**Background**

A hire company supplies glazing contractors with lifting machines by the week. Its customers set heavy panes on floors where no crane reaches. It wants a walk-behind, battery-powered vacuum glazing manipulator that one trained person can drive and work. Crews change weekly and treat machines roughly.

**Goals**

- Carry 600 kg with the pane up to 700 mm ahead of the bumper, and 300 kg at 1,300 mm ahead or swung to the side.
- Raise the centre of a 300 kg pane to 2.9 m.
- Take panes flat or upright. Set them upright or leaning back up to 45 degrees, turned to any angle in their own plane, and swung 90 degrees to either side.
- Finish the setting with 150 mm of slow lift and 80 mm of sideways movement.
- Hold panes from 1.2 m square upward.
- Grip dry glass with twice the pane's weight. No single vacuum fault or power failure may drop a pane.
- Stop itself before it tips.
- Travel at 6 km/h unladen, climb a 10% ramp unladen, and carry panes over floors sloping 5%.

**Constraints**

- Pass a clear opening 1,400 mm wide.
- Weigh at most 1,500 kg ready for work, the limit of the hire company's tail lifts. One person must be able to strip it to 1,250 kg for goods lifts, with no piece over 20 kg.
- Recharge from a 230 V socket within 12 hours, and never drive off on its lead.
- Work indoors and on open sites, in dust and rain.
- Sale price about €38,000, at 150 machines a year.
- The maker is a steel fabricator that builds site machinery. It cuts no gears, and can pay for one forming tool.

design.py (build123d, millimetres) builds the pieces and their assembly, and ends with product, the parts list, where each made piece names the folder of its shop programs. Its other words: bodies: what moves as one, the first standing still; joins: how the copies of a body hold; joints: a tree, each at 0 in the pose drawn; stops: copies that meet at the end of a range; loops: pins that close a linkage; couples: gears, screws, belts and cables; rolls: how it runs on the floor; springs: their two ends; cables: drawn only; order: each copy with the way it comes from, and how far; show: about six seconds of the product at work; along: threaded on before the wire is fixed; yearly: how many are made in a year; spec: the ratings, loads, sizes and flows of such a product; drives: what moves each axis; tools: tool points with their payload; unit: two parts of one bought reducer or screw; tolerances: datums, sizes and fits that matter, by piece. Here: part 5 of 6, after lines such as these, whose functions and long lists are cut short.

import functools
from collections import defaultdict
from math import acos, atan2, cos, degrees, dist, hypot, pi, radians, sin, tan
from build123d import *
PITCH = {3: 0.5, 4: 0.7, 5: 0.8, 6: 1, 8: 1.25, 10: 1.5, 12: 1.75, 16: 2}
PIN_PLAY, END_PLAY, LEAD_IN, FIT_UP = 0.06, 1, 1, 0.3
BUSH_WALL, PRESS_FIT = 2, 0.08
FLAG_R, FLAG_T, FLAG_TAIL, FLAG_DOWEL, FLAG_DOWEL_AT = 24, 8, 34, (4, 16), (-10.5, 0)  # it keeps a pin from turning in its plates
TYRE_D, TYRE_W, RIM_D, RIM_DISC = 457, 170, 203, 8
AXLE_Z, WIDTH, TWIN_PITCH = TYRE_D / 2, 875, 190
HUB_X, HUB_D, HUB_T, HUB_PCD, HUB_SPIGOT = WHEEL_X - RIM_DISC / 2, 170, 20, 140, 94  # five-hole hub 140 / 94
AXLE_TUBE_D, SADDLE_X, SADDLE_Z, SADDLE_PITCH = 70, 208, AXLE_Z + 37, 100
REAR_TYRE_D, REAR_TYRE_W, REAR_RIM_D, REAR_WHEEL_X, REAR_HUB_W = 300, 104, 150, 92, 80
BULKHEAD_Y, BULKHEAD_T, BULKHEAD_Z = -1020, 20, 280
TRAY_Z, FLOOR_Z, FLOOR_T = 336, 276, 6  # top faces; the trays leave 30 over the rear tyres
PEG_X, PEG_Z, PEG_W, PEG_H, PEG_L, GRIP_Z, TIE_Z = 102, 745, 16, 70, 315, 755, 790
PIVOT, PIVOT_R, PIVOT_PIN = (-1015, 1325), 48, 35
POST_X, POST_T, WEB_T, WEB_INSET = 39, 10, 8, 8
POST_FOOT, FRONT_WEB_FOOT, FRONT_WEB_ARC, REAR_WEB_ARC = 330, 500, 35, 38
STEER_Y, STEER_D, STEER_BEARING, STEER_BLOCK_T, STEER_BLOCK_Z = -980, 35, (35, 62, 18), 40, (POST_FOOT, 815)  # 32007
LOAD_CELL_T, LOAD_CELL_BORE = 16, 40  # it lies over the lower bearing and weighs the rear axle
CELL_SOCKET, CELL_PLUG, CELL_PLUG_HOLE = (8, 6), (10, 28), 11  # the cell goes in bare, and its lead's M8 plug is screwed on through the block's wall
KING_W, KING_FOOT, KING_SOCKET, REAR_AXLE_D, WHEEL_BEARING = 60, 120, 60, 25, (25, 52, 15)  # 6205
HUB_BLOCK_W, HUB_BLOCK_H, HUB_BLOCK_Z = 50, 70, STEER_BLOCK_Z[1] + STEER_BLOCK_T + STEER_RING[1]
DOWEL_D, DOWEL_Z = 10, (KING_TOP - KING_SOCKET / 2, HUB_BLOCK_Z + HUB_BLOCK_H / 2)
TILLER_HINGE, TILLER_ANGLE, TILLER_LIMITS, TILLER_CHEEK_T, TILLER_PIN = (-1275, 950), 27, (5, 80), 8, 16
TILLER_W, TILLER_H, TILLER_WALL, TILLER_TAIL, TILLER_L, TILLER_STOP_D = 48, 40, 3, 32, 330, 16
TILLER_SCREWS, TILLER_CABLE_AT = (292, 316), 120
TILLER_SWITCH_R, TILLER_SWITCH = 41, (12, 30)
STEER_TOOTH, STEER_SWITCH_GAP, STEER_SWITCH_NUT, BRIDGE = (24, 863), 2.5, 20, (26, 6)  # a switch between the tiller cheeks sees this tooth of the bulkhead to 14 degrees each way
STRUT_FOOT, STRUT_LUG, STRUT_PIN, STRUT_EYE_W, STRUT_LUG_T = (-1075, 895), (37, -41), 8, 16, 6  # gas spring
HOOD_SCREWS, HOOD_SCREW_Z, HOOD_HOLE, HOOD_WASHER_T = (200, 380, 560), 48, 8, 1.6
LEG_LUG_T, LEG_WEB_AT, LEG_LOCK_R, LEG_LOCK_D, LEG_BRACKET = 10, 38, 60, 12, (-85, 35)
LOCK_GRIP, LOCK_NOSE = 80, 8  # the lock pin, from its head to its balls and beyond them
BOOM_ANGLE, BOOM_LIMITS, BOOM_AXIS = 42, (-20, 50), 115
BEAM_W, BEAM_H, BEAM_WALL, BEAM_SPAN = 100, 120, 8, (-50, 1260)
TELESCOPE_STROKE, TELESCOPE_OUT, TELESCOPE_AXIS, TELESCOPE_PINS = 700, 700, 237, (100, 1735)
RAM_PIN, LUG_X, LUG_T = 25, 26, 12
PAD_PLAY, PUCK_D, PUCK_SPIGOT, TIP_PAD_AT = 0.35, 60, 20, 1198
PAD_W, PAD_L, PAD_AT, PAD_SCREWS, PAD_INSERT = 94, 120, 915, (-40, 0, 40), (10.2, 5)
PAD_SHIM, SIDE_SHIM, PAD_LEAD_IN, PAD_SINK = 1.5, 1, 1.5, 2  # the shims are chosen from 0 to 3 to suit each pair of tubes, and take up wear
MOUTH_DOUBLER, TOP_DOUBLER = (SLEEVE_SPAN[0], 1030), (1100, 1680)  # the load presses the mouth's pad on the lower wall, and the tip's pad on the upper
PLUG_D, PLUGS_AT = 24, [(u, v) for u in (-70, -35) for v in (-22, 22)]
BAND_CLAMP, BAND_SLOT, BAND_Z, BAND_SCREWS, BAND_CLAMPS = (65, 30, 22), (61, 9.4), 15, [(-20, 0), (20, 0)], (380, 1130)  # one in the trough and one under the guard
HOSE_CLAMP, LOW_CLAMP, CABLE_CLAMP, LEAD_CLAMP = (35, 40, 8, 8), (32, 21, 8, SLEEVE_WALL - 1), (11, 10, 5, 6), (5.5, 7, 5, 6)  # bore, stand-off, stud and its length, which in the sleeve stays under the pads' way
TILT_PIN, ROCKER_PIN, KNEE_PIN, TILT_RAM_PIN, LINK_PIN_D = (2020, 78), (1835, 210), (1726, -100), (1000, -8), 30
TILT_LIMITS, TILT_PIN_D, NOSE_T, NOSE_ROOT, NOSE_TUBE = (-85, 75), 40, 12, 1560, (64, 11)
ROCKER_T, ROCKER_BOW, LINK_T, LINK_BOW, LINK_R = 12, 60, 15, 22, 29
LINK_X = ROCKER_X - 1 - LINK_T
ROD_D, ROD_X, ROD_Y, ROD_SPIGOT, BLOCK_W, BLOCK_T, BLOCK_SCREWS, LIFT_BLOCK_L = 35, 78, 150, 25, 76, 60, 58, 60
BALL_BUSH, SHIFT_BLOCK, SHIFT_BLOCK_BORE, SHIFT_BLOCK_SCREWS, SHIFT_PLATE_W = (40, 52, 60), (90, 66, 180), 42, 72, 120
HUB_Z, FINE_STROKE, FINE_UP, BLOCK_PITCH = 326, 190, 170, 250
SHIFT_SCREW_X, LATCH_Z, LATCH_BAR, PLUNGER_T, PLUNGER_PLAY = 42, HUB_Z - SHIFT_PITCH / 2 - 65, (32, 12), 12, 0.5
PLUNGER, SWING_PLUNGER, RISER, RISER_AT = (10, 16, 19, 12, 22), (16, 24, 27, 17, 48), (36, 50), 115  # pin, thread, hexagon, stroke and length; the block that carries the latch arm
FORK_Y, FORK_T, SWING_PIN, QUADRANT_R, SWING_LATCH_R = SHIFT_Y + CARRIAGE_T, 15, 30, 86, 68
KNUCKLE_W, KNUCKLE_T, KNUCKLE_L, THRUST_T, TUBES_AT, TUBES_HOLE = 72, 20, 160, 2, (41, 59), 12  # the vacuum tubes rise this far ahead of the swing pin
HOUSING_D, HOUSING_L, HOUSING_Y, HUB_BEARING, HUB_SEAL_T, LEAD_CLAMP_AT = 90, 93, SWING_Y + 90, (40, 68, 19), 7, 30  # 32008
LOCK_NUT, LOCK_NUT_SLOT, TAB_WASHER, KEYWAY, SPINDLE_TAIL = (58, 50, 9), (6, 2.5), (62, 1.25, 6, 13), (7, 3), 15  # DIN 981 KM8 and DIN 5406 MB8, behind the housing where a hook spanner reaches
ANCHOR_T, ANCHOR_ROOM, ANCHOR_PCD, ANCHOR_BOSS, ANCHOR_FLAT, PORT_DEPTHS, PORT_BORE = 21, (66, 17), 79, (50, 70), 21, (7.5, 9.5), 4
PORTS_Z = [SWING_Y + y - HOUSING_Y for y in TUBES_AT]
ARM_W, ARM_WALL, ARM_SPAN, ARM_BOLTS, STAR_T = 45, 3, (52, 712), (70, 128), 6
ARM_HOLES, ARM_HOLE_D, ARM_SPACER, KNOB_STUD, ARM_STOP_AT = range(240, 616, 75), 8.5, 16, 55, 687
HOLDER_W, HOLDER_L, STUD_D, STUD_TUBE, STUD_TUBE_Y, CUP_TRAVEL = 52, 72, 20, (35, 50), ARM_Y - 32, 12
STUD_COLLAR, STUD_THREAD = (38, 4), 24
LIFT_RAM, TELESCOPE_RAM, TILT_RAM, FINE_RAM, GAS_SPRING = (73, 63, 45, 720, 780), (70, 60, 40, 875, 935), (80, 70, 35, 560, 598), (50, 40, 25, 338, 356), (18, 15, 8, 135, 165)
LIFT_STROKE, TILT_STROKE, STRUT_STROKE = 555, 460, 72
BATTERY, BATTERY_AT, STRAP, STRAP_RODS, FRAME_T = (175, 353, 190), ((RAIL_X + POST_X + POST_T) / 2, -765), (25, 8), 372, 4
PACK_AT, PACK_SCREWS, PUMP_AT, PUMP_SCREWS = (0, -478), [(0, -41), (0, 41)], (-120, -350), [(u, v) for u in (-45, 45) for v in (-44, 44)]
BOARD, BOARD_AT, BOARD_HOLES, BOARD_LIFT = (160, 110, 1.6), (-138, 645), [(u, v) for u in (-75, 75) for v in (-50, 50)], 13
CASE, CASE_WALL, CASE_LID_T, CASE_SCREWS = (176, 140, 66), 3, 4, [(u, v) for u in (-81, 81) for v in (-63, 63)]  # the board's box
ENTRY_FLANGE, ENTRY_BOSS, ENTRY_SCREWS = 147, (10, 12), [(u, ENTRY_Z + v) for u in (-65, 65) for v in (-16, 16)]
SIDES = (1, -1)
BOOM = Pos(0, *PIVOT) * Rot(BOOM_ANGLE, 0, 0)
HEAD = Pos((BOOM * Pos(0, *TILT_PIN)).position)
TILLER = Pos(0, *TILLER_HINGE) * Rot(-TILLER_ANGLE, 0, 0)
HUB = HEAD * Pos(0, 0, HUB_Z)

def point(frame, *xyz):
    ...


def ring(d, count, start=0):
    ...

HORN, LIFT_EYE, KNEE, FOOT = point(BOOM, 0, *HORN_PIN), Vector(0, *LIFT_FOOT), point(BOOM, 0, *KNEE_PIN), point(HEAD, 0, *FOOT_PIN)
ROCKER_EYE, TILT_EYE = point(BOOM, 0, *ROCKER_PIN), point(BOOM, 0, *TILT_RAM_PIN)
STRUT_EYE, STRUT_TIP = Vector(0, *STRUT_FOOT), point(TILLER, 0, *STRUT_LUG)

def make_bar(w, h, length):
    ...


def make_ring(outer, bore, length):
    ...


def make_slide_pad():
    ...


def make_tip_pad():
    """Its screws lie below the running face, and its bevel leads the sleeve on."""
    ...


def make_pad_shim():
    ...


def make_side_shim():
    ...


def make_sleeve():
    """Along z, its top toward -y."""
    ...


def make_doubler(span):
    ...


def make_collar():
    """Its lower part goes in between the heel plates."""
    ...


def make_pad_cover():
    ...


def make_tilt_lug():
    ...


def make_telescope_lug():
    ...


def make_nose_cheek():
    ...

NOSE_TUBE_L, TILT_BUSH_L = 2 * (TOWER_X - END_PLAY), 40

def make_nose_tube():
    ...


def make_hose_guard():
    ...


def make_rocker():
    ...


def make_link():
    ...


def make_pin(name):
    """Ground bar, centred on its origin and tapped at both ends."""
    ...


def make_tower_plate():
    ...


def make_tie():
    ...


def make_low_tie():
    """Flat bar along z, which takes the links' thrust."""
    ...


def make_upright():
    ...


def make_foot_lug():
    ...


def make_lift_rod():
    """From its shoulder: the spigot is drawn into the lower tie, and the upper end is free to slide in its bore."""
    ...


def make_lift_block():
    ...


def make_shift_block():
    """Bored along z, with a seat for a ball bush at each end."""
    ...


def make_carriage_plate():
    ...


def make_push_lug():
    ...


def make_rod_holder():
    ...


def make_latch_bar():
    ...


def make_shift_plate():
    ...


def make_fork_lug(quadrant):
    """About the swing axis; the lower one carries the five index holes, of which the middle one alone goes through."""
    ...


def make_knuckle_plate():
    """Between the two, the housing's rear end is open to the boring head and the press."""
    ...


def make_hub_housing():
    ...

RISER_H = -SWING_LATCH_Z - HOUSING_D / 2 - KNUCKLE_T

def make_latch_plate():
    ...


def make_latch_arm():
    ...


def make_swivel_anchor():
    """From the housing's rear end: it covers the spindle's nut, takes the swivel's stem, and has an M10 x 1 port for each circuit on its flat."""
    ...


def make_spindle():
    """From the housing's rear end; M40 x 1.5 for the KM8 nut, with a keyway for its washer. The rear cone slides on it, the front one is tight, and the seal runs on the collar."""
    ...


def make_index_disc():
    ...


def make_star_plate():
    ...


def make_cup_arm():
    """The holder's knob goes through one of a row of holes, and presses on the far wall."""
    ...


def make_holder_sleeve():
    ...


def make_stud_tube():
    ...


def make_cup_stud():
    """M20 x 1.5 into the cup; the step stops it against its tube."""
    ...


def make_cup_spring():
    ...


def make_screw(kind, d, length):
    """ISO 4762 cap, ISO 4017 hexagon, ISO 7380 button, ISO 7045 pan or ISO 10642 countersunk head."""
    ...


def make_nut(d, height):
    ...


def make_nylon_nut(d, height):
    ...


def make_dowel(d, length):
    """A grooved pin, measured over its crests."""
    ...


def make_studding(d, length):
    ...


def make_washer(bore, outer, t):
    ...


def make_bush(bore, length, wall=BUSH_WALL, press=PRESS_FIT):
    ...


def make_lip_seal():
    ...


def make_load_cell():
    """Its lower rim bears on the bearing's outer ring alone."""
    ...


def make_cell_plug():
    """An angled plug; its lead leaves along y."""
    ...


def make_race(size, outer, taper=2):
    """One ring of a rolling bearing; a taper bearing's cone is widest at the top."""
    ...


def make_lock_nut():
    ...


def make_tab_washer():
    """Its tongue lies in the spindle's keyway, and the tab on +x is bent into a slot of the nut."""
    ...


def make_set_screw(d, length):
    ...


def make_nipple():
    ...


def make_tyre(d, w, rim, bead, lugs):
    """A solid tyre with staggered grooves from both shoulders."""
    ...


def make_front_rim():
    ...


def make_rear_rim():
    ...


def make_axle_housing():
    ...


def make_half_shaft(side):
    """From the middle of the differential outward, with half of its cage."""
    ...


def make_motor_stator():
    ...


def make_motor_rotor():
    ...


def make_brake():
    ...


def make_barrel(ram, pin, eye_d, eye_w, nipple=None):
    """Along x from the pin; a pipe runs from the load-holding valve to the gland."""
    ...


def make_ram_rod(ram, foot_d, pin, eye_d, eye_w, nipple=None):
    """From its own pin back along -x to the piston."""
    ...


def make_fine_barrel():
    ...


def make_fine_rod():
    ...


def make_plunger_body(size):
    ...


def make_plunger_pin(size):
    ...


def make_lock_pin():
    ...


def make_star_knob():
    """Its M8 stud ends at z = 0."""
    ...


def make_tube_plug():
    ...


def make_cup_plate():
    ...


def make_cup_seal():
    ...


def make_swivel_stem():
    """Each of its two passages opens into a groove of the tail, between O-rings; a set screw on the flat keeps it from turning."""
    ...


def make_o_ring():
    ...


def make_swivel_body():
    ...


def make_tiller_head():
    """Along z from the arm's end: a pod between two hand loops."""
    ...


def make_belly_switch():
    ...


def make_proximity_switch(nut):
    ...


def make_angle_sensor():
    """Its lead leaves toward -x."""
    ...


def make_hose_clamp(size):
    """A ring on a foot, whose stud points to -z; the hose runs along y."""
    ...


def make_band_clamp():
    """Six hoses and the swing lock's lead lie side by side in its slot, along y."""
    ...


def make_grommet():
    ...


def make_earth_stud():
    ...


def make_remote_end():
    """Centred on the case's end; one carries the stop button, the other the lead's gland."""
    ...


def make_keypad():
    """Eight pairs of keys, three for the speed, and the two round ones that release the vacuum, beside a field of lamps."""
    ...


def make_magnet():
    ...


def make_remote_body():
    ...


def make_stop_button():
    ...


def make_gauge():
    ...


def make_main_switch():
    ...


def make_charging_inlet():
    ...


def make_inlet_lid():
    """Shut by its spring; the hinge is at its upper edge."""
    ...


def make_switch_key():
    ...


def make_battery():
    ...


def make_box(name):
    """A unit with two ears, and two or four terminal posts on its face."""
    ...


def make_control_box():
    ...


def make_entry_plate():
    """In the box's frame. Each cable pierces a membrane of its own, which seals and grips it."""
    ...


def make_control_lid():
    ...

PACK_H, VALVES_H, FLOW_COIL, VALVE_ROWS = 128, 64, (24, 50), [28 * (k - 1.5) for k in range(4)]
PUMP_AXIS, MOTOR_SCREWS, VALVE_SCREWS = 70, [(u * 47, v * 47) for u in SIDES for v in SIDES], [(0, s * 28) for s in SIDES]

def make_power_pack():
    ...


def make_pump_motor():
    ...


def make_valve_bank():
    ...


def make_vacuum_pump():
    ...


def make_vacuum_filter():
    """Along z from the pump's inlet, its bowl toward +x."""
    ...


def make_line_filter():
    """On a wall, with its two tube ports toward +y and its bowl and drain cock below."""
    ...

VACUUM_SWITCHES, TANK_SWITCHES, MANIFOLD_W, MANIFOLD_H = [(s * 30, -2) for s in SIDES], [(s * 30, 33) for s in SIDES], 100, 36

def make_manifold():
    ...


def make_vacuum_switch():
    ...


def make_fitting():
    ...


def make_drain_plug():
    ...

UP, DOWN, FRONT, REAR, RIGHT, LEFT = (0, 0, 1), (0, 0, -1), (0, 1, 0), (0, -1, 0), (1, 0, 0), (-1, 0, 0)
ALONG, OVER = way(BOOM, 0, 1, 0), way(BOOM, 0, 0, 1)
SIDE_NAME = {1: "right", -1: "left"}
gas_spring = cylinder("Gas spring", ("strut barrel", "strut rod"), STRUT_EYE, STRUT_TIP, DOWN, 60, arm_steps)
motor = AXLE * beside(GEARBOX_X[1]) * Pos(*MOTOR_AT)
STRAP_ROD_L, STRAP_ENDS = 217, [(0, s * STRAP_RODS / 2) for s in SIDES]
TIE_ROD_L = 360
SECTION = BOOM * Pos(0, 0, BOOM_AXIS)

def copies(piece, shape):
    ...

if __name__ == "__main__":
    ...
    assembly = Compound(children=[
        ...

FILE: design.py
        *copies("Slide pad", make_slide_pad()),  # Slide pad
        *copies("Tip pad", make_tip_pad()),  # Tip pad
        *copies("Pad shim", make_pad_shim()),  # Pad shim
        *copies("Side shim", make_side_shim()),  # Side shim
        *copies("Sleeve", make_sleeve()),  # Sleeve
        *copies("Mouth doubler", make_doubler(MOUTH_DOUBLER)),  # Mouth doubler
        *copies("Top doubler", make_doubler(TOP_DOUBLER)),  # Top doubler
        *copies("Sleeve collar", make_collar()),  # Sleeve collar
        *copies("Tilt lug", make_tilt_lug()),  # Tilt lug
        *copies("Telescope lug", make_telescope_lug()),  # Telescope lug
        *copies("Nose cheek", make_nose_cheek()),  # Nose cheek
        *copies("Nose tube", make_nose_tube()),  # Nose tube
        *copies("Pad cover", make_pad_cover()),  # Pad cover
        *copies("Hose guard", make_hose_guard()),  # Hose guard
        *copies("Tower tie", make_tie()),  # Tower tie
        *copies("Lower tower tie", make_low_tie()),  # Lower tower tie
        *copies("Tower upright", make_upright()),  # Tower upright
        *copies("Tower plate", make_tower_plate()),  # Tower plate
        *copies("Foot lug", make_foot_lug()),  # Foot lug
        *copies("Carriage plate", make_carriage_plate()),  # Carriage plate
        *copies("Push lug", make_push_lug()),  # Push lug
        *copies("Rod holder", make_rod_holder()),  # Rod holder
        *copies("Latch bar", make_latch_bar()),  # Latch bar
        *copies("Shift block", make_shift_block()),  # Shift block
        *copies("Lift block", make_lift_block()),  # Lift block
        *copies("Shift rod", make_pin("Shift rod")),  # Shift rod
        *copies("Lift rod", make_lift_rod()),  # Lift rod
        *copies("Shift plate", make_shift_plate()),  # Shift plate
        *copies("Swing quadrant", make_fork_lug(True)),  # Swing quadrant
        *copies("Swing lug", make_fork_lug(False)),  # Swing lug
        *copies("Hub housing", make_hub_housing()),  # Hub housing
        *copies("Knuckle plate", make_knuckle_plate()),  # Knuckle plate
        *copies("Swivel anchor", make_swivel_anchor()),  # Swivel anchor
        *copies("Latch plate", make_latch_plate()),  # Latch plate
        *copies("Latch arm", make_latch_arm()),  # Latch arm
        *copies("Latch riser", make_bar(RISER[0], RISER_H, RISER[1])),  # Latch riser
        *copies("Index disc", make_index_disc()),  # Index disc
        *copies("Spindle", make_spindle()),  # Spindle
        *copies("Tilt link", make_link()),  # Tilt link
        *copies("Rocker", make_rocker()),  # Rocker
        *copies("Cup arm", make_cup_arm()),  # Cup arm
        *copies("Arm spacer", make_ring(ARM_SPACER - 0.2, 10.5, ARM_W - 0.5)),  # Arm spacer
        *copies("Star plate", make_star_plate()),  # Star plate
        *copies("Holder sleeve", make_holder_sleeve()),  # Holder sleeve
        *copies("Stud tube", make_stud_tube()),  # Stud tube
        *copies("Cup spring", make_cup_spring()),  # Cup spring
        *copies("Cup stud", make_cup_stud()),  # Cup stud
        *copies("M6 cap screw, thread lock", make_screw("countersunk", 6, 16)),  # M6 cap screw, thread lock
        *copies("M8 cap screw, thread lock", make_screw("countersunk", 8, 20)),  # M8 cap screw, thread lock
        *copies("M10 cap screw, thread lock", make_screw("countersunk", 10, 25)),  # M10 cap screw, thread lock
        *copies("Tiller head screw", make_screw("button", 6, 16)),  # Tiller head screw
        *copies("Saddle bolt, thread lock", make_screw("cap", 12, 40)),  # Saddle bolt, thread lock
        *copies("Unit screw, thread lock", make_screw("cap", 5, 12)),  # Unit screw, thread lock
        *copies("Sounder screw, nylon patch", make_screw("cap", 5, 12)),  # Sounder screw, nylon patch
        *copies("Small screw", make_screw("pan", 3, 6)),  # Small screw
        *copies("Pack bolt, thread lock", make_screw("cap", 10, 25)),  # Pack bolt, thread lock
        *copies("Foot screw, thread lock", make_screw("cap", 6, 12)),  # Foot screw, thread lock
        *copies("Tank screw, thread lock", make_screw("cap", 8, 20)),  # Tank screw, thread lock
        *copies("Panel screw", make_screw("button", 5, 10)),  # Panel screw
        *copies("Hood screw", make_screw("button", 6, 12)),  # Hood screw
        *copies("Hub bolt, thread lock", make_screw("cap", 12, 40)),  # Hub bolt, thread lock
        *copies("Twin wheel bolt, thread lock", make_screw("hexagon", 12, 20)),  # Twin wheel bolt, thread lock
        *copies("Ballast bolt, thread lock", make_screw("cap", 16, 180)),  # Ballast bolt, thread lock
        *copies("Pad screw, thread lock", make_screw("button", 6, 12)),  # Pad screw, thread lock
        *copies("Tip pad screw, thread lock", make_screw("countersunk", 6, 12)),  # Tip pad screw, thread lock
        *copies("Cover screw, thread lock", make_screw("button", 6, 12)),  # Cover screw, thread lock
        *copies("Guard screw, thread lock", make_screw("button", 6, 8)),  # Guard screw, thread lock
        *copies("Rod screw, thread lock", make_screw("cap", 12, 35)),  # Rod screw, thread lock
        *copies("Block screw, thread lock", make_screw("cap", 8, 70)),  # Block screw, thread lock
        *copies("Lower tie screw, thread lock", make_screw("cap", 12, 50)),  # Lower tie screw, thread lock
        *copies("Shift plate screw, thread lock", make_screw("cap", 8, 30)),  # Shift plate screw, thread lock
        *copies("Spindle screw, thread lock", make_screw("cap", 8, 25)),  # Spindle screw, thread lock
        *copies("Arm bolt, thread lock", make_screw("cap", 10, 65)),  # Arm bolt, thread lock
        *copies("Arm stop screw, thread lock", make_screw("cap", 5, 8)),  # Arm stop screw, thread lock
        *copies("Anchor screw, thread lock", make_screw("cap", 5, 30)),  # Anchor screw, thread lock
        *copies("Stem screw, thread lock", make_set_screw(5, 16)),  # Stem screw, thread lock
        *copies("Band screw, thread lock", make_screw("button", 5, 10)),  # Band screw, thread lock
        *copies("Flag centre screw, thread lock", make_screw("button", 10, 25)),  # Flag centre screw, thread lock
        *copies("Flag screw, thread lock", make_screw("button", 8, 16)),  # Flag screw, thread lock
        *copies("Strap nut", make_nylon_nut(8, 6.8)),  # Strap nut
        *copies("Weight nut", make_nylon_nut(12, 10.8)),  # Weight nut
        *copies("Weight washer", make_washer(13, 24, 2.5)),  # Weight washer
        *copies("Strap rod, thread lock", make_studding(8, STRAP_ROD_L)),  # Strap rod, thread lock
        *copies("Weight rod, thread lock", make_studding(12, TIE_ROD_L)),  # Weight rod, thread lock
        *copies("Cross dowel", make_dowel(DOWEL_D, 50)),  # Cross dowel
        *copies("Strut foot dowel", make_dowel(STRUT_PIN, 65)),  # Strut foot dowel
        *copies("Strut tip dowel", make_dowel(STRUT_PIN, 28)),  # Strut tip dowel
        *copies("Flag dowel", make_dowel(*FLAG_DOWEL)),  # Flag dowel
        *copies("Weld nut", make_nut(8, 6.5)),  # Weld nut
        *copies("Post bush", make_bush(PIVOT_PIN, POST_T)),  # Post bush
        *copies("Tilt bush", make_bush(TILT_PIN_D, TILT_BUSH_L)),  # Tilt bush
        *copies("Rocker bush", make_bush(LINK_PIN_D, NOSE_T)),  # Rocker bush
        *copies("Link bush", make_bush(LINK_PIN_D, LINK_T)),  # Link bush
        *copies("Guide bush", make_bush(ROD_D, 25)),  # Guide bush
        *copies("Ball bush", make_bush(BALL_BUSH[0], BALL_BUSH[2], (BALL_BUSH[1] - BALL_BUSH[0]) / 2, 0.02)),  # Ball bush
        *copies("Swing bush", make_bush(SWING_PIN, KNUCKLE_T)),  # Swing bush
        *copies("Thrust washer", make_washer(SWING_PIN + 0.5, 54, THRUST_T)),  # Thrust washer
        *copies("Pad insert", make_washer(6, PAD_INSERT[0] + PRESS_FIT, PAD_INSERT[1])),  # Pad insert
        *copies("Hood washer", make_washer(6.4, 18, HOOD_WASHER_T)),  # Hood washer
        *copies("Plug shim", make_washer(17, PLUG_D, SIDE_SHIM)),  # Plug shim
        *copies("Grease nipple", make_nipple()),  # Grease nipple
        *copies("Steering bearing inner ring", make_race(STEER_BEARING, False)),  # Steering bearing inner ring
        *copies("Steering bearing outer ring", make_race(STEER_BEARING, True)),  # Steering bearing outer ring
        *copies("Hub bearing inner ring", make_race(HUB_BEARING, False)),  # Hub bearing inner ring
        *copies("Hub bearing outer ring", make_race(HUB_BEARING, True)),  # Hub bearing outer ring
        *copies("Wheel bearing inner ring", make_race(WHEEL_BEARING, False, 0)),  # Wheel bearing inner ring
        *copies("Wheel bearing outer ring", make_race(WHEEL_BEARING, True, 0)),  # Wheel bearing outer ring
        *copies("Spindle nut", make_lock_nut()),  # Spindle nut
        *copies("Tab washer", make_tab_washer()),  # Tab washer
        *copies("Hub seal", make_lip_seal()),  # Hub seal
        *copies("Load cell", make_load_cell()),  # Load cell
        *copies("Load cell plug", make_cell_plug()),  # Load cell plug
        *copies("Front tyre", make_tyre(TYRE_D, TYRE_W, RIM_D, 68, 24)),  # Front tyre
        *copies("Front rim", make_front_rim()),  # Front rim
        *copies("Rear tyre", make_tyre(REAR_TYRE_D, REAR_TYRE_W, REAR_RIM_D, REAR_HUB_W / 2 + 2, 20)),  # Rear tyre
        *copies("Rear rim", make_rear_rim()),  # Rear rim
        *copies("Tiller head", make_tiller_head()),  # Tiller head
        *copies("Tiller switch", make_proximity_switch(TILLER_CHEEK_T - 0.5)),  # Tiller switch
        *copies("Steering switch", make_proximity_switch(STEER_SWITCH_NUT)),  # Steering switch
        *copies("Hose clamp", make_hose_clamp(HOSE_CLAMP)),  # Hose clamp
        *copies("Low hose clamp", make_hose_clamp(LOW_CLAMP)),  # Low hose clamp
        *copies("Band clamp", make_band_clamp()),  # Band clamp
        *copies("Cable clamp", make_hose_clamp(CABLE_CLAMP)),  # Cable clamp
        *copies("Lead clamp", make_hose_clamp(LEAD_CLAMP)),  # Lead clamp
        *copies("Boom angle sensor", make_angle_sensor()),  # Boom angle sensor
        *copies("Hose grommet", make_grommet()),  # Hose grommet
        *copies("Earth stud", make_earth_stud()),  # Earth stud
        *copies("Belly switch", make_belly_switch()),  # Belly switch
        *copies("Gas spring barrel", make_barrel(GAS_SPRING, STRUT_PIN + 0.2, 16, HUB_BLOCK_W - END_PLAY)),  # Gas spring barrel
        *copies("Gas spring rod", make_ram_rod(GAS_SPRING, 16, STRUT_PIN + 0.2, 15, STRUT_EYE_W)),  # Gas spring rod
        *copies("Axle housing", make_axle_housing()),  # Axle housing
        *copies("Right half-shaft", make_half_shaft(1)),  # Right half-shaft
        *copies("Left half-shaft", make_half_shaft(-1)),  # Left half-shaft
        *copies("Drive motor stator", make_motor_stator()),  # Drive motor stator
        *copies("Drive motor rotor", make_motor_rotor()),  # Drive motor rotor
        *copies("Parking brake", make_brake()),  # Parking brake
        *copies("Traction controller", make_box("Traction controller")),  # Traction controller
        *copies("Charger", make_box("Charger")),  # Charger
        *copies("Fuse holder", make_box("Fuse holder")),  # Fuse holder
        *copies("Control fuses", make_box("Control fuses")),  # Control fuses
        *copies("Line contactor", make_box("Line contactor")),  # Line contactor
        *copies("Pump contactor", make_box("Pump contactor")),  # Pump contactor
        *copies("Safety relay", make_box("Safety relay")),  # Safety relay
        *copies("Sounder", make_box("Sounder")),  # Sounder
        *copies("Control box", make_control_box()),  # Control box
        *copies("Cable entry plate", make_entry_plate()),  # Cable entry plate
        *copies("Control box lid", make_control_lid()),  # Control box lid
        *copies("Motor screw, thread lock", make_screw("cap", 6, 20)),  # Motor screw, thread lock
        *copies("Valve screw, thread lock", make_screw("cap", 6, 80)),  # Valve screw, thread lock
        *copies("Gear pump with tank", make_power_pack()),  # Gear pump with tank
        *copies("Pump motor", make_pump_motor()),  # Pump motor
        *copies("Valve bank", make_valve_bank()),  # Valve bank
        *copies("Vacuum pump", make_vacuum_pump()),  # Vacuum pump
        *copies("Vacuum filter", make_vacuum_filter()),  # Vacuum filter
        *copies("Cup line filter", make_line_filter()),  # Cup line filter
        *copies("Tank drain plug", make_drain_plug()),  # Tank drain plug
        *copies("Vacuum valve block", make_manifold()),  # Vacuum valve block
        *copies("Vacuum switch", make_vacuum_switch()),  # Vacuum switch
        *copies("Pump switch", make_vacuum_switch()),  # Pump switch
        *copies("Tank fitting", make_fitting()),  # Tank fitting
        *copies("Tank check valve", make_fitting()),  # Tank check valve
        *copies("Battery", make_battery()),  # Battery
        *copies("Lift cylinder barrel", make_barrel(LIFT_RAM, PIVOT_PIN, 70, 2 * POST_X - END_PLAY, 180)),  # Lift cylinder barrel
        *copies("Lift cylinder rod", make_ram_rod(LIFT_RAM, 70, PIVOT_PIN, 70, BEAM_W - END_PLAY, 270)),  # Lift cylinder rod
        *copies("Telescope cylinder barrel", make_barrel(TELESCOPE_RAM, RAM_PIN, 46, BEAM_W - END_PLAY, 90)),  # Telescope cylinder barrel
        *copies("Telescope cylinder rod", make_ram_rod(TELESCOPE_RAM, 46, RAM_PIN, 46, 2 * LUG_X - END_PLAY, 90)),  # Telescope cylinder rod
        *copies("Tilt cylinder barrel", make_barrel(TILT_RAM, RAM_PIN, 46, 2 * LUG_X - END_PLAY, 225)),  # Tilt cylinder barrel
        *copies("Tilt cylinder rod", make_ram_rod(TILT_RAM, 46, LINK_PIN_D, 52, 2 * LINK_X - END_PLAY, 270)),  # Tilt cylinder rod
        *copies("Fine lift barrel", make_fine_barrel()),  # Fine lift barrel
        *copies("Fine lift rod", make_fine_rod()),  # Fine lift rod
        *copies("Vacuum gauge", make_gauge()),  # Vacuum gauge
        *copies("Main switch", make_main_switch()),  # Main switch
        *copies("Main switch key", make_switch_key()),  # Main switch key
        *copies("Charging inlet", make_charging_inlet()),  # Charging inlet
        *copies("Inlet lid", make_inlet_lid()),  # Inlet lid
        *copies("Lock pin", make_lock_pin()),  # Lock pin
        *copies("Index plunger body", make_plunger_body(PLUNGER)),  # Index plunger body
        *copies("Index plunger pin", make_plunger_pin(PLUNGER)),  # Index plunger pin
        *copies("Swing plunger body", make_plunger_body(SWING_PLUNGER)),  # Swing plunger body
        *copies("Swing plunger pin", make_plunger_pin(SWING_PLUNGER)),  # Swing plunger pin
        *copies("Vacuum swivel body", make_swivel_body()),  # Vacuum swivel body
        *copies("Vacuum swivel stem", make_swivel_stem()),  # Vacuum swivel stem
        *copies("Swivel O-ring", make_o_ring()),  # Swivel O-ring
        *copies("Swivel fitting", make_fitting()),  # Swivel fitting
        *copies("Star knob", make_star_knob()),  # Star knob
        *copies("Suction cup plate", make_cup_plate()),  # Suction cup plate
        *copies("Suction cup seal", make_cup_seal()),  # Suction cup seal
        *copies("Arm plug", make_tube_plug()),  # Arm plug
        *copies("Remote control case", make_remote_body()),  # Remote control case
        *copies("Remote keypad", make_keypad()),  # Remote keypad
        *copies("Remote magnet", make_magnet()),  # Remote magnet
        *copies("Remote end cap", make_remote_end()),  # Remote end cap
        *copies("Emergency stop button", make_stop_button()),  # Emergency stop button
    ])


S235, S355, ALLOY, FREE_CUTTING = "mild steel S235", "structural steel S355", "alloy steel 42CrMo4", "free-cutting steel 11SMnPb30"
BEARING_STEEL = "bearing steel 100Cr6"
ALUMINIUM, ACETAL, BLACK, PLATED = "aluminium 6061-T6", "acetal (POM)", "#1c1e21 paint", "zinc steel"
TRANSAXLE = "transaxle for 2000 kg on twin wheels, with 24 V 3.2 kW brushed motor rated for half an hour, 30:1 differential gearbox and 20 N m spring brake"
REMOTE_CONTROL = "remote control 24 V on a coiled lead, with two-channel emergency stop, three speeds, two release keys and warning lamps"
SWING_LOCK = "index plunger 16 mm, M24 x 1.5, with its spring, a locking solenoid 24 V 8 W that frees it when powered, and a switch for its full stroke"
VACUUM_SWIVEL = "two-passage vacuum swivel with a 16 mm plug-in stem and its O-rings 13 x 2"
MAINS_INLET = "flanged inlet 16 A IP54 with earth contact and spring lid, for the charger"


def made(folder, material, finish, *threads):
    return {"folder": folder, "material": material, "finish": finish, **({"threads": list(threads)} if threads else {})}


def bought(name, material=None, finish=None, grams=None, *threads):
    words = {"bought": name, "material": material, "finish": finish, "grams": grams, "threads": list(threads)}
    return {key: value for key, value in words.items() if value}


def tapped(d, start, toward, depth, male=False, pitch=None):
    return {"male": male, "d": d, "pitch": pitch or PITCH[d], "from": start, "to": tuple(Vector(start) + Vector(toward) * depth)}


def thread(d, start, end, **kind):
    return tapped(d, (0, 0, start), UP, end - start, **kind)


PIECES = {
    "Post cheek": made("post_cheek", S355, BLACK),
    "Post front web": made("post_front_web", S355, BLACK),
    "Post rear web": made("post_rear_web", S355, BLACK),
    "Lower steering block": made("lower_steering_block", S355, BLACK),
    "Upper steering block": made("upper_steering_block", S355, BLACK),
    "Steering tube": made("steering_tube", S355, BLACK),
    "Bulkhead": made("bulkhead", S355, BLACK, tapped(12, (0, TIE_Z, 0), UP, BULKHEAD_T)),
    "Cross member": made("cross_member", S355, BLACK),
    "Front cross member": made("front_cross_member", S355, BLACK),
    "Rail": made("rail", S355, BLACK),
    "Battery tray": made("battery_tray", S355, BLACK, *(tapped(8, (0, BATTERY_AT[1] + s * STRAP_RODS / 2, 0), UP, FLOOR_T) for s in SIDES)),
    "Battery frame": made("battery_frame", S235, BLACK),
    "Floor": made("floor", S355, BLACK),
    "Axle seat": made("axle_seat", S355, BLACK),
    "Bumper": made("bumper", S355, BLACK),
    "Lifting eye": made("lifting_eye", S355, BLACK),
    "Right sill": made("right_sill", S355, BLACK),
    "Left sill": made("left_sill", S355, BLACK),
    "Sill cap": made("sill_cap", S355, BLACK),
    "Tail shell": made("tail_shell", S235, BLACK),
    "Tail bevel": made("tail_bevel", S235, BLACK),
    "Ballast floor": made("ballast_floor", S355, BLACK),
    "Weight peg": made("weight_peg", S355, BLACK),
    "Cradle arm": made("cradle_arm", S355, BLACK),
    "Remote cradle": made("remote_cradle", S235, BLACK),
    "Gauge bracket": made("gauge_bracket", S355, BLACK),
    "Inlet bracket": made("inlet_bracket", S355, BLACK),
    "Outrigger gusset": made("outrigger_gusset", S355, BLACK),
    "Outrigger web": made("outrigger_web", S355, BLACK),
    "Outrigger stop": made("outrigger_stop", S355, BLACK),
    "Outrigger lug": made("outrigger_lug", S355, BLACK),
    "King post": made("king_post", S355, BLACK),
    "Steering shaft": made("steering_shaft", ALLOY, "steel"),
    "Steering ring": made("steering_ring", FREE_CUTTING, PLATED),
    "Axle spacer": made("axle_spacer", FREE_CUTTING, PLATED),
    "Bearing spacer": made("bearing_spacer", FREE_CUTTING, PLATED),
    "Boom pin": made("boom_pin", ALLOY, "blackened steel"),
    "Lift foot pin": made("lift_foot_pin", ALLOY, "blackened steel"),
    "Telescope pin": made("telescope_pin", ALLOY, "blackened steel"),
    "Lug pin": made("lug_pin", ALLOY, "blackened steel"),
    "Rocker pin": made("rocker_pin", ALLOY, "blackened steel"),
    "Link pin": made("link_pin", ALLOY, "blackened steel"),
    "Tilt pin": made("tilt_pin", ALLOY, "blackened steel"),
    "Swing pin": made("swing_pin", ALLOY, "blackened steel"),
    "Tiller pin": made("tiller_pin", ALLOY, "blackened steel"),
    "Leg pin": made("leg_pin", ALLOY, "blackened steel"),
    "Rear axle": made("rear_axle", ALLOY, "blackened steel"),
    "Small cap": made("small_cap", FREE_CUTTING, PLATED),
    "Medium cap": made("medium_cap", FREE_CUTTING, PLATED),
    "Large cap": made("large_cap", FREE_CUTTING, PLATED),
    "Rear cap": made("rear_cap", FREE_CUTTING, PLATED),
    "Pin flag": made("pin_flag", S355, PLATED),
    "Tiller hub": made("tiller_hub", S355, BLACK),
    "Tiller cheek": made("tiller_cheek", S355, BLACK),
    "Tiller stop": made("tiller_stop", S355, BLACK),
    "Switch bridge": made("switch_bridge", S355, BLACK),
    "Tiller arm": made("tiller_arm", S355, BLACK),
    "Strut lug": made("strut_lug", S355, BLACK),
    "Main board": made("main_board", "FR4", "green"),
    "Vacuum tank": made("vacuum_tank", S235, PLATED),
    "Tank end": made("tank_end", S235, PLATED),
    "Tank shim": made("tank_shim", S235, PLATED),
    "Battery strap": made("battery_strap", S235, PLATED),
    "Hood": made("hood", "ABS", "#e09a16 plastic"),
    "Gauge plate": made("gauge_plate", S235, BLACK),
    "Twin spacer tube": made("twin_spacer_tube", S355, "#55585c paint"),
    "Twin spacer inner flange": made("twin_spacer_inner_flange", S355, "#55585c paint"),
    "Twin spacer outer flange": made("twin_spacer_outer_flange", S355, "#55585c paint"),
    "Ballast slab": made("ballast_slab", S235, BLACK),
    "Top ballast slab": made("top_ballast_slab", S235, BLACK),
    "Counterweight A": made("counterweight_a", S235, "#7f8688 paint"),
    "Counterweight B": made("counterweight_b", S235, "#7f8688 paint"),
    "Counterweight C": made("counterweight_c", S235, "#7f8688 paint"),
    "Counterweight D": made("counterweight_d", S235, "#7f8688 paint"),
    "Counterweight E": made("counterweight_e", S235, "#7f8688 paint"),
    "Outrigger root": made("outrigger_root", S355, BLACK),
    "Outrigger leg": made("outrigger_leg", S355, BLACK),
    "Roller stub": made("roller_stub", S355, BLACK),
    "Outrigger roller": made("outrigger_roller", ACETAL, "white plastic"),
    "Beam": made("beam", S355, BLACK),
    "Heel plate": made("heel_plate", S355, BLACK),
    "Heel back": made("heel_back", S235, BLACK),
    "Horn web": made("horn_web", S355, BLACK),
    "Duct pad": made("duct_pad", S355, BLACK),
    "Hose duct": made("hose_duct", S235, BLACK),
    "Beam side pad": made("beam_side_pad", ACETAL, "black plastic"),
    "Plug pad": made("plug_pad", ACETAL, "black plastic"),
    "Slide pad": made("slide_pad", ACETAL, "black plastic"),
    "Tip pad": made("tip_pad", ACETAL, "black plastic"),
    "Pad shim": made("pad_shim", S235, PLATED),
    "Side shim": made("side_shim", S235, PLATED),
    "Sleeve": made("sleeve", S355, BLACK),
    "Mouth doubler": made("mouth_doubler", S355, BLACK),
    "Top doubler": made("top_doubler", S355, BLACK),
    "Sleeve collar": made("sleeve_collar", S355, BLACK),
    "Tilt lug": made("tilt_lug", S355, BLACK),
    "Telescope lug": made("telescope_lug", S355, BLACK),
    "Nose cheek": made("nose_cheek", S355, BLACK),
    "Nose tube": made("nose_tube", S355, BLACK),
    "Pad cover": made("pad_cover", S355, BLACK),
    "Hose guard": made("hose_guard", S235, BLACK),
    "Tower tie": made("tower_tie", S355, BLACK),
    "Lower tower tie": made("lower_tower_tie", S355, BLACK),
    "Tower upright": made("tower_upright", S355, BLACK),
    "Tower plate": made("tower_plate", S355, BLACK),
    "Foot lug": made("foot_lug", S355, BLACK),
    "Carriage plate": made("carriage_plate", S355, BLACK),
    "Push lug": made("push_lug", S355, BLACK),
    "Rod holder": made("rod_holder", S355, BLACK),
    "Latch bar": made("latch_bar", S355, BLACK),
    "Shift block": made("shift_block", ALUMINIUM, "aluminium"),
    "Lift block": made("lift_block", ALUMINIUM, "aluminium"),
    "Shift rod": made("shift_rod", BEARING_STEEL, "chrome"),
    "Lift rod": made("lift_rod", ALLOY, "chrome"),
    "Shift plate": made("shift_plate", S355, BLACK),
    "Swing quadrant": made("swing_quadrant", S355, BLACK),
    "Swing lug": made("swing_lug", S355, BLACK),
    "Hub housing": made("hub_housing", S355, BLACK),
    "Knuckle plate": made("knuckle_plate", S355, BLACK),
    "Swivel anchor": made("swivel_anchor", ALUMINIUM, "aluminium", *(tapped(10, (0, -ANCHOR_FLAT, z), FRONT, PORT_DEPTHS[0], pitch=1) for z in PORTS_Z)),
    "Latch plate": made("latch_plate", S355, BLACK),
    "Latch arm": made("latch_arm", S355, BLACK),
    "Latch riser": made("latch_riser", S355, BLACK),
    "Index disc": made("index_disc", S355, BLACK),
    "Spindle": made("spindle", ALLOY, PLATED, thread(HUB_BEARING[0], -SPINDLE_TAIL, -1, male=True, pitch=1.5)),
    "Tilt link": made("tilt_link", S355, BLACK),
    "Rocker": made("rocker", S355, BLACK),
    "Cup arm": made("cup_arm", S355, PLATED),
    "Arm spacer": made("arm_spacer", FREE_CUTTING, PLATED),
    "Star plate": made("star_plate", S355, BLACK),
    "Holder sleeve": made("holder_sleeve", S235, PLATED),
    "Stud tube": made("stud_tube", S235, PLATED),
    "Cup spring": made("cup_spring", "stainless steel 304", "stainless steel"),
    "Cup stud": made("cup_stud", ALLOY, PLATED),
    "M6 cap screw, thread lock": bought("ISO10642 M6x16"),
    "M8 cap screw, thread lock": bought("ISO10642 M8x20"),
    "M10 cap screw, thread lock": bought("ISO10642 M10x25"),
    "Tiller head screw": bought("ISO7380 M6x16"),
    "Saddle bolt, thread lock": bought("ISO4762 M12x40"),
    "Unit screw, thread lock": bought("ISO4762 M5x12"),
    "Sounder screw, nylon patch": bought("ISO4762 M5x12"),
    "Small screw": bought("ISO7045 M3x6"),
    "Pack bolt, thread lock": bought("ISO4762 M10x25"),
    "Foot screw, thread lock": bought("ISO4762 M6x12"),
    "Tank screw, thread lock": bought("ISO4762 M8x20"),
    "Panel screw": bought("ISO7380 M5x10"),
    "Hood screw": bought("ISO7380 M6x12"),
    "Hub bolt, thread lock": bought("ISO4762 M12x40"),
    "Twin wheel bolt, thread lock": bought("ISO4017 M12x20"),
    "Ballast bolt, thread lock": bought("ISO4762 M16x180"),
    "Pad screw, thread lock": bought("ISO7380 M6x12"),
    "Tip pad screw, thread lock": bought("ISO10642 M6x12"),
    "Cover screw, thread lock": bought("ISO7380 M6x12"),
    "Guard screw, thread lock": bought("ISO7380 M6x8"),
    "Rod screw, thread lock": bought("ISO4762 M12x35"),
    "Block screw, thread lock": bought("ISO4762 M8x70"),
    "Lower tie screw, thread lock": bought("ISO4762 M12x50"),
    "Shift plate screw, thread lock": bought("ISO4762 M8x30"),
    "Spindle screw, thread lock": bought("ISO4762 M8x25"),
    "Arm bolt, thread lock": bought("ISO4762 M10x65"),
    "Arm stop screw, thread lock": bought("ISO4762 M5x8"),
    "Anchor screw, thread lock": bought("ISO4762 M5x30"),
    "Stem screw, thread lock": bought("ISO4026 M5x16"),
    "Band screw, thread lock": bought("ISO7380 M5x10"),
    "Flag centre screw, thread lock": bought("ISO7380 M10x25"),
    "Flag screw, thread lock": bought("ISO7380 M8x16"),
    "Strap nut": bought("ISO7040 M8"),
    "Weight nut": bought("ISO7040 M12"),
    "Weight washer": bought("ISO7089 M12"),
    "Strap rod, thread lock": bought(f"ROD M8x{STRAP_ROD_L}"),
    "Weight rod, thread lock": bought(f"ROD M12x{TIE_ROD_L}"),
    "Cross dowel": bought("grooved pin ISO 8740 10 x 50", "steel", "steel", 31),
    "Strut foot dowel": bought("grooved pin ISO 8740 8 x 65", "steel", "steel", 26),
    "Strut tip dowel": bought("grooved pin ISO 8740 8 x 28", "steel", "steel", 11),
    "Flag dowel": bought("grooved pin ISO 8740 4 x 16", "steel", "steel", 2),
    "Weld nut": bought("weld nut DIN 929 M8", "steel", "zinc steel", 5, thread(8, 0, 6.5)),
    "Post bush": bought("maintenance-free PTFE-lined bronze bush 35 x 39 x 10, 140 MPa", "bronze", "bronze", 20),
    "Tilt bush": bought("maintenance-free PTFE-lined bronze bush 40 x 44 x 40, 140 MPa", "bronze", "bronze", 90),
    "Rocker bush": bought("maintenance-free PTFE-lined bronze bush 30 x 34 x 12, 140 MPa", "bronze", "bronze", 20),
    "Link bush": bought("maintenance-free PTFE-lined bronze bush 30 x 34 x 15, 140 MPa", "bronze", "bronze", 26),
    "Guide bush": bought("wrapped bronze bush 35 x 39 x 25", "bronze", "bronze", 49),
    "Ball bush": bought("sealed linear ball bearing LBBR 40, 40 x 52 x 60", "steel", "steel", 170),
    "Swing bush": bought("maintenance-free PTFE-lined bronze bush 30 x 34 x 20, 140 MPa", "bronze", "bronze", 34),
    "Thrust washer": bought("PTFE-lined bronze thrust washer 30 x 54 x 2", "bronze", "bronze", 26),
    "Pad insert": bought("knurled press-in insert M6 x 5", "brass", "brass", 2, thread(6, PAD_INSERT[1], 0)),
    "Hood washer": bought("large washer ISO 7093 M6", "steel", "zinc steel", 3),
    "Plug shim": bought("shim washer DIN 988 17 x 24 x 1", "steel", "steel", 2),
    "Grease nipple": bought("grease nipple DIN 71412 M6", "steel", "zinc steel", 3, thread(6, 0, -5, male=True)),
    "Steering bearing inner ring": bought("taper roller bearing 32007", "steel", "steel", 110),
    "Steering bearing outer ring": bought("taper roller bearing 32007", "steel", "steel", 110),
    "Hub bearing inner ring": bought("taper roller bearing 32008", "steel", "steel", 135),
    "Hub bearing outer ring": bought("taper roller bearing 32008", "steel", "steel", 135),
    "Wheel bearing inner ring": bought("BEARING 6205"),
    "Wheel bearing outer ring": bought("BEARING 6205"),
    "Spindle nut": bought("slotted lock nut DIN 981 KM8, M40 x 1.5", "steel", "steel", 85, thread(HUB_BEARING[0], 0, LOCK_NUT[2], pitch=1.5)),
    "Tab washer": bought("tab washer DIN 5406 MB8", "steel", "steel", 12),
    "Hub seal": bought("radial shaft seal DIN 3760 50 x 68 x 7", "rubber NBR", "black rubber", 18),
    "Load cell": bought("ring load cell 20 kN, 62 x 40 x 16, with amplifier 0.5 to 4.5 V and a sunk M8 socket", "stainless steel", "stainless steel", 200,
                        tapped(CELL_SOCKET[0], (-STEER_BEARING[1] / 2, 0, LOAD_CELL_T / 2), RIGHT, CELL_SOCKET[1] + 1, pitch=1)),
    "Load cell plug": bought("angled sensor plug M8 x 1, four poles, keyed, IP67", "brass", "black plastic", 10, thread(CELL_SOCKET[0], 0, -CELL_SOCKET[1], male=True, pitch=1)),
    "Front tyre": bought("solid non-marking wheel 18 x 7-8", "rubber NR", "#a5876c rubber", 20000),
    "Front rim": bought("solid non-marking wheel 18 x 7-8", "steel", "#55585c paint", 5000),
    "Rear tyre": bought("solid non-marking wheel 300 x 100", "rubber NR", "#a5876c rubber", 5500),
    "Rear rim": bought("solid non-marking wheel 300 x 100", "steel", "#7b7f82 paint", 2500),
    "Tiller head": bought("tiller head with speed control, battery lamp and belly switch", "PA6-GF30", "black plastic", 1500, *(tapped(6, (0, TILLER_H / 2 - TILLER_WALL, z - TILLER_L), REAR, 14) for z in TILLER_SCREWS)),
    "Tiller switch": bought("inductive proximity switch M12 x 1, 24 V, 4 mm, with lock nut", "brass", "brass", 25, thread(TILLER_SWITCH[0], 0, TILLER_CHEEK_T - 0.5, male=True, pitch=1)),
    "Steering switch": bought("inductive proximity switch M12 x 1, 24 V, 4 mm, normally open, with lock nut", "brass", "brass", 25, thread(TILLER_SWITCH[0], 0, STEER_SWITCH_NUT, male=True, pitch=1)),
    "Hose clamp": bought("rubber-lined pipe clamp 35 with M8 stud", "steel", "black paint", 55, thread(HOSE_CLAMP[2], 0, -HOSE_CLAMP[3], male=True)),
    "Low hose clamp": bought("low rubber-lined pipe clamp 32 with M8 stud", "steel", "black paint", 40, thread(LOW_CLAMP[2], 0, -LOW_CLAMP[3], male=True)),
    "Band clamp": bought("rubber-lined strain relief clamp for six 9 mm hoses and a lead", "aluminium", "black paint", 60, *(tapped(5, (*p, 0), UP, 9) for p in BAND_SCREWS)),
    "Cable clamp": bought("rubber-lined cable clamp 11 with M5 stud", "steel", "black paint", 8, thread(CABLE_CLAMP[2], 0, -CABLE_CLAMP[3], male=True)),
    "Lead clamp": bought("rubber-lined cable clamp 5 with M5 stud", "steel", "black paint", 5, thread(LEAD_CLAMP[2], 0, -LEAD_CLAMP[3], male=True)),
    "Boom angle sensor": bought("inclination sensor +-60 degrees, 5 V, 0.5 to 4.5 V, IP67", "aluminium", "black paint", 70),
    "Hose grommet": bought("push-in rubber grommet 40 for a 48 hole", "rubber EPDM", "black rubber", 10),
    "Earth stud": bought("earth stud M5 with toothed washers and nuts", "brass", "brass", 7, thread(5, 0, -8, male=True)),
    "Belly switch": bought("tiller head with speed control, battery lamp and belly switch", "PA6", "red plastic", 50),
    "Gas spring barrel": bought("gas spring 8 / 18, 72 stroke, 300 N", "steel", "black paint", 130),
    "Gas spring rod": bought("gas spring 8 / 18, 72 stroke, 300 N", "steel", "chrome", 60),

    "Axle housing": bought(TRANSAXLE, "cast iron", "dark grey paint", 24000, *(tapped(12, (u * SADDLE_PITCH / 2, SADDLE_Z - AXLE_Z, s * SADDLE_X), REAR, 30) for s in SIDES for u in SIDES)),
    "Right half-shaft": bought(TRANSAXLE, "steel", "steel", 10000, *(tapped(12, (*p, HUB_X), DOWN, HUB_T) for p in ring(HUB_PCD, 5))),
    "Left half-shaft": bought(TRANSAXLE, "steel", "steel", 6000, *(tapped(12, (*p, HUB_X), DOWN, HUB_T) for p in ring(HUB_PCD, 5))),
    "Drive motor stator": bought(TRANSAXLE, "steel", "black paint", 13000),
    "Drive motor rotor": bought(TRANSAXLE, "steel", "copper", 9000),
    "Parking brake": bought(TRANSAXLE, "steel", "zinc steel", 2500),
    "Traction controller": bought("traction controller 24 V 250 A, 160 A for half an hour, with interlock, charger inhibit, creep and cut-back inputs, braking ramp and brake driver", "aluminium", "aluminium", 1300),
    "Charger": bought("battery charger 230 V to 24 V 12 A with mains fuse and drive inhibit contact", "aluminium", "aluminium", 1600),
    "Fuse holder": bought("main fuse 200 A in its holder", "PBT-GF30", "black plastic", 120),
    "Control fuses": bought("two-way fuse holder with blade fuses 15 A and 20 A", "PBT-GF30", "black plastic", 90),
    "Line contactor": bought("sealed contactor 24 V 200 A", "PBT-GF30", "black plastic", 450),
    "Pump contactor": bought("sealed contactor 24 V 150 A", "PBT-GF30", "black plastic", 450),
    "Safety relay": bought("sealed two-channel safety relay 24 V 8 A with force-guided contacts and monitored start", "PBT-GF30", "yellow plastic", 220),
    "Sounder": bought("sounder 24 V 105 dB with a muting input, its own cell and power-fail alarm", "ABS", "red plastic", 150),
    "Control box": bought("die-cast box IP65 176 x 140 x 66 with a size 24 cut-out", "aluminium", "grey paint", 590, *(tapped(3, (*p, BOARD_LIFT), DOWN, 7) for p in BOARD_HOLES),
                          *(tapped(5, (*p, CASE[2]), DOWN, 12) for p in CASE_SCREWS), *(tapped(5, (u, -CASE[1] / 2, z), FRONT, ENTRY_BOSS[1] - 2) for u, z in ENTRY_SCREWS)),
    "Cable entry plate": bought("cable entry plate IP65, size 24, with gasket and 33 membranes", "PA6", "black plastic", 45),
    "Control box lid": bought("lid 176 x 140 with gasket", "aluminium", "grey paint", 260),
    "Motor screw, thread lock": bought("ISO4762 M6x20"),
    "Valve screw, thread lock": bought("ISO4762 M6x80"),
    "Gear pump with tank": bought("hydraulic gear pump 6 l/min, 200 bar, in its manifold with relief valve and 3.7 l tank", "aluminium", "aluminium", 9100, *(tapped(10, (*p, 0), UP, 24) for p in PACK_SCREWS),
                                  *(tapped(6, (*p, PACK_H), DOWN, 20) for p in VALVE_SCREWS), *(tapped(6, (-50, u, PUMP_AXIS + v), RIGHT, 14) for u, v in MOTOR_SCREWS)),
    "Pump motor": bought("DC pump motor 24 V 2 kW with suppression filter", "steel", "black paint", 8000),
    "Valve bank": bought("bank of four 4/3 solenoid valves, 24 V 14 W coils, with port relief valves for the telescope, behind a proportional three-way flow regulator 0.1 to 6 l/min at 0.15 to 0.5 A, 30 ohm", "steel", "blackened steel", 6400),
    "Vacuum pump": bought("diaphragm vacuum pump 24 V 70 W, 32 l/min, -80 kPa", "aluminium", "grey paint", 2200, tapped(10, (40, 0, 96), LEFT, 10, pitch=1)),
    "Vacuum filter": bought("vacuum filter with bowl and twin outlet, M10 x 1", "PA6", "white plastic", 60, thread(10, 0, -8, male=True, pitch=1)),
    "Cup line filter": bought("vacuum filter 40 um with water trap, clear bowl, drain cock and two push-in ports 8 mm", "aluminium", "aluminium", 170),
    "Tank drain plug": bought("screw plug DIN 908 M10 x 1 with sealing ring", "brass", "brass", 8, thread(10, 0, -8, male=True, pitch=1)),
    "Vacuum valve block": bought("two-circuit vacuum valve block with bistable 3/2 valves 24 V 5 W, and ports for switches and gauges on their cup side", "brass", "brass", 1800,
                                 *(tapped(10, (*p, MANIFOLD_H), DOWN, 10, pitch=1) for p in VACUUM_SWITCHES + TANK_SWITCHES)),
    "Vacuum switch": bought("vacuum switch -60 kPa, M10 x 1", "steel", "zinc steel", 110, thread(10, 0, -8, male=True, pitch=1)),
    "Pump switch": bought("vacuum switch -70 kPa, M10 x 1", "steel", "zinc steel", 110, thread(10, 0, -8, male=True, pitch=1)),
    "Tank fitting": bought("push-in fitting 8 mm, M10 x 1", "brass", "brass", 15, thread(10, 0, -6, male=True, pitch=1)),
    "Tank check valve": bought("push-in check valve 8 mm, M10 x 1", "brass", "brass", 20, thread(10, 0, -6, male=True, pitch=1)),
    "Battery": bought("AGM lead battery 12 V 95 Ah", "PP", "dark grey plastic", 27000),
    "Lift cylinder barrel": bought("hydraulic cylinder 63 bore, 45 rod, 555 stroke, 200 bar, with greased bronze-bushed eyes, load-holding valve and pressure sensor", "steel", "#1c1e21 paint", 10500),
    "Lift cylinder rod": bought("hydraulic cylinder 63 bore, 45 rod, 555 stroke, 200 bar, with greased bronze-bushed eyes, load-holding valve and pressure sensor", "steel", "chrome", 11000),
    "Telescope cylinder barrel": bought("hydraulic cylinder 60 bore, 40 rod, 700 stroke, 200 bar, with greased bronze-bushed eyes and load-holding valve", "steel", "#1c1e21 paint", 9700),
    "Telescope cylinder rod": bought("hydraulic cylinder 60 bore, 40 rod, 700 stroke, 200 bar, with greased bronze-bushed eyes and load-holding valve", "steel", "chrome", 9600),
    "Tilt cylinder barrel": bought("hydraulic cylinder 70 bore, 35 rod, 460 stroke, 200 bar, with greased bronze-bushed eyes and load-holding valve", "steel", "#1c1e21 paint", 8200),
    "Tilt cylinder rod": bought("hydraulic cylinder 70 bore, 35 rod, 460 stroke, 200 bar, with greased bronze-bushed eyes and load-holding valve", "steel", "chrome", 5600),
    "Fine lift barrel": bought("hydraulic cylinder 40 bore, 25 rod, 190 stroke, 200 bar, with load-holding valve and both ports in its foot", "steel", "#1c1e21 paint", 2500, thread(12, 0, 24)),
    "Fine lift rod": bought("hydraulic cylinder 40 bore, 25 rod, 190 stroke, 200 bar, with load-holding valve and both ports in its foot", "steel", "chrome", 1400, thread(12, 0, -24)),
    "Vacuum gauge": bought("panel vacuum gauge 40 mm, 0 to -1 bar", "stainless steel", "stainless steel", 80),
    "Main switch": bought("battery main switch 24 V 250 A", "PA6", "yellow plastic", 220),
    "Main switch key": bought("battery main switch 24 V 250 A", "PA6", "red plastic", 20),
    "Charging inlet": bought(MAINS_INLET, "PA6", "blue plastic", 60),
    "Inlet lid": bought(MAINS_INLET, "PA6", "blue plastic", 10),
    "Lock pin": bought(f"ball lock pin {LEG_LOCK_D} x {LOCK_GRIP}", "stainless steel", "stainless steel", 90),
    "Index plunger body": bought("index plunger 10 mm, M16 x 1.5, with its spring and a rest position", "steel", "zinc steel", 45, thread(PLUNGER[1], 0, -PLUNGER_T, male=True, pitch=1.5)),
    "Index plunger pin": bought("index plunger 10 mm, M16 x 1.5, with its spring and a rest position", "steel", "black plastic", 45),
    "Swing plunger body": bought(SWING_LOCK, "steel", "zinc steel", 420, thread(SWING_PLUNGER[1], 0, -PLUNGER_T, male=True, pitch=1.5)),
    "Swing plunger pin": bought(SWING_LOCK, "steel", "black plastic", 150),
    "Vacuum swivel body": bought(VACUUM_SWIVEL, "aluminium", "aluminium", 350),
    "Vacuum swivel stem": bought(VACUUM_SWIVEL, "stainless steel", "stainless steel", 400),
    "Swivel O-ring": bought(VACUUM_SWIVEL, "rubber NBR", "black rubber", 0.2),
    "Swivel fitting": bought("push-in fitting 8 mm, M10 x 1", "brass", "brass", 15, thread(10, 0, -6, male=True, pitch=1)),
    "Star knob": bought("star knob 40 with M8 x 55 stud", "PA6", "black plastic", 42, thread(8, KNOB_STUD, 0, male=True)),
    "Suction cup plate": bought("suction cup 385 mm with quick coupling", "aluminium", "#757a78 paint", 3200, thread(STUD_D, 0, STUD_THREAD + 3, pitch=1.5)),
    "Suction cup seal": bought("suction cup 385 mm with quick coupling", "rubber EPDM", "black rubber", 800),
    "Arm plug": bought("ribbed tube plug 45 x 45", "LDPE", "black plastic", 12),
    "Remote control case": bought(REMOTE_CONTROL, "aluminium", "#d5d8da paint", 450),
    "Remote keypad": bought(REMOTE_CONTROL, "silicone", "dark grey plastic", 25),
    "Remote magnet": bought("MAGNET 40x3"),
    "Remote end cap": bought(REMOTE_CONTROL, "ABS", "black plastic", 40),
    "Emergency stop button": bought(REMOTE_CONTROL, "PA6", "red plastic", 20),
}


def hinge(name, on, moves, at, axis=RIGHT, **more):
    return {"name": name, "type": "hinge", "on": on, "moves": moves, "at": tuple(at), "axis": tuple(axis), **more}


def slide(name, on, moves, at, axis, **more):
    return {**hinge(name, on, moves, at, Vector(axis).normalized(), **more), "type": "slide"}


def thrust(ram, bar):
    return round(pi / 4 * ram[1] ** 2 * bar / 10)


def stroke(ram, a, b, travel):
    """A cylinder's whole travel, from the pose as drawn."""
    closed = ram[4] - (b - a).length
    return [round(closed, 1), round(closed + travel, 1)]


PAYLOAD = 600
TILT_RANGE = [limit + BOOM_ANGLE for limit in TILT_LIMITS]
LIFT_LEVER = abs((HORN - BOOM.position).cross((HORN - LIFT_EYE).normalized()).X) / 1000
TILT_LEVER = 0.21  # metres of rod a radian of the head
JOINTS = [
    *(hinge(f"{SIDE_NAME[s]} wheels", "frame", f"{SIDE_NAME[s]} wheels", (s * HUB_X, 0, AXLE_Z)) for s in SIDES),
    hinge("drive rotor", "frame", "drive rotor", motor.position),
    hinge("steering", "frame", "steering", (0, STEER_Y, POST_FOOT), UP, range=[-90, 90], holds_by="hand"),  # steered through the tiller, with no drive
    *(hinge(f"{SIDE_NAME[s]} rear wheel", "steering", f"{SIDE_NAME[s]} rear wheel", (s * REAR_WHEEL_X, STEER_Y, REAR_TYRE_D / 2)) for s in SIDES),
    hinge("tiller", "steering", "tiller", TILLER.position, LEFT, range=[limit - TILLER_ANGLE for limit in TILLER_LIMITS], holds_by=gas_spring),  # the gas spring carries it but does not keep a setting: let go, it rises to its upper stop
    hinge("strut foot", "steering", "strut barrel", STRUT_EYE),
    slide("strut", "strut barrel", "strut rod", STRUT_EYE, STRUT_TIP - STRUT_EYE, range=stroke(GAS_SPRING, STRUT_EYE, STRUT_TIP, STRUT_STROKE)),
    hinge("boom lift", "frame", "boom", BOOM.position, range=[limit - BOOM_ANGLE for limit in BOOM_LIMITS]),
    hinge("lift foot", "frame", "lift barrel", LIFT_EYE),
    slide("lift stroke", "lift barrel", "lift rod", LIFT_EYE, HORN - LIFT_EYE, range=stroke(LIFT_RAM, LIFT_EYE, HORN, LIFT_STROKE)),
    slide("telescope", "boom", "sleeve", point(SECTION, 0, TIP_PAD_AT, 0), ALONG, range=[-TELESCOPE_OUT, TELESCOPE_STROKE - TELESCOPE_OUT]),
    hinge("tilt", "sleeve", "tower", HEAD.position, range=TILT_RANGE),
    hinge("rocker", "sleeve", "rockers", ROCKER_EYE),
    hinge("knee", "rockers", "links", KNEE),
    hinge("tilt foot", "sleeve", "tilt barrel", TILT_EYE),
    slide("tilt stroke", "tilt barrel", "tilt rod", TILT_EYE, KNEE - TILT_EYE, range=stroke(TILT_RAM, TILT_EYE, KNEE, TILT_STROKE)),
    slide("fine lift", "tower", "carriage", point(HUB, 0, ROD_Y, 0), UP, range=[-FINE_UP, FINE_STROKE - FINE_UP]),
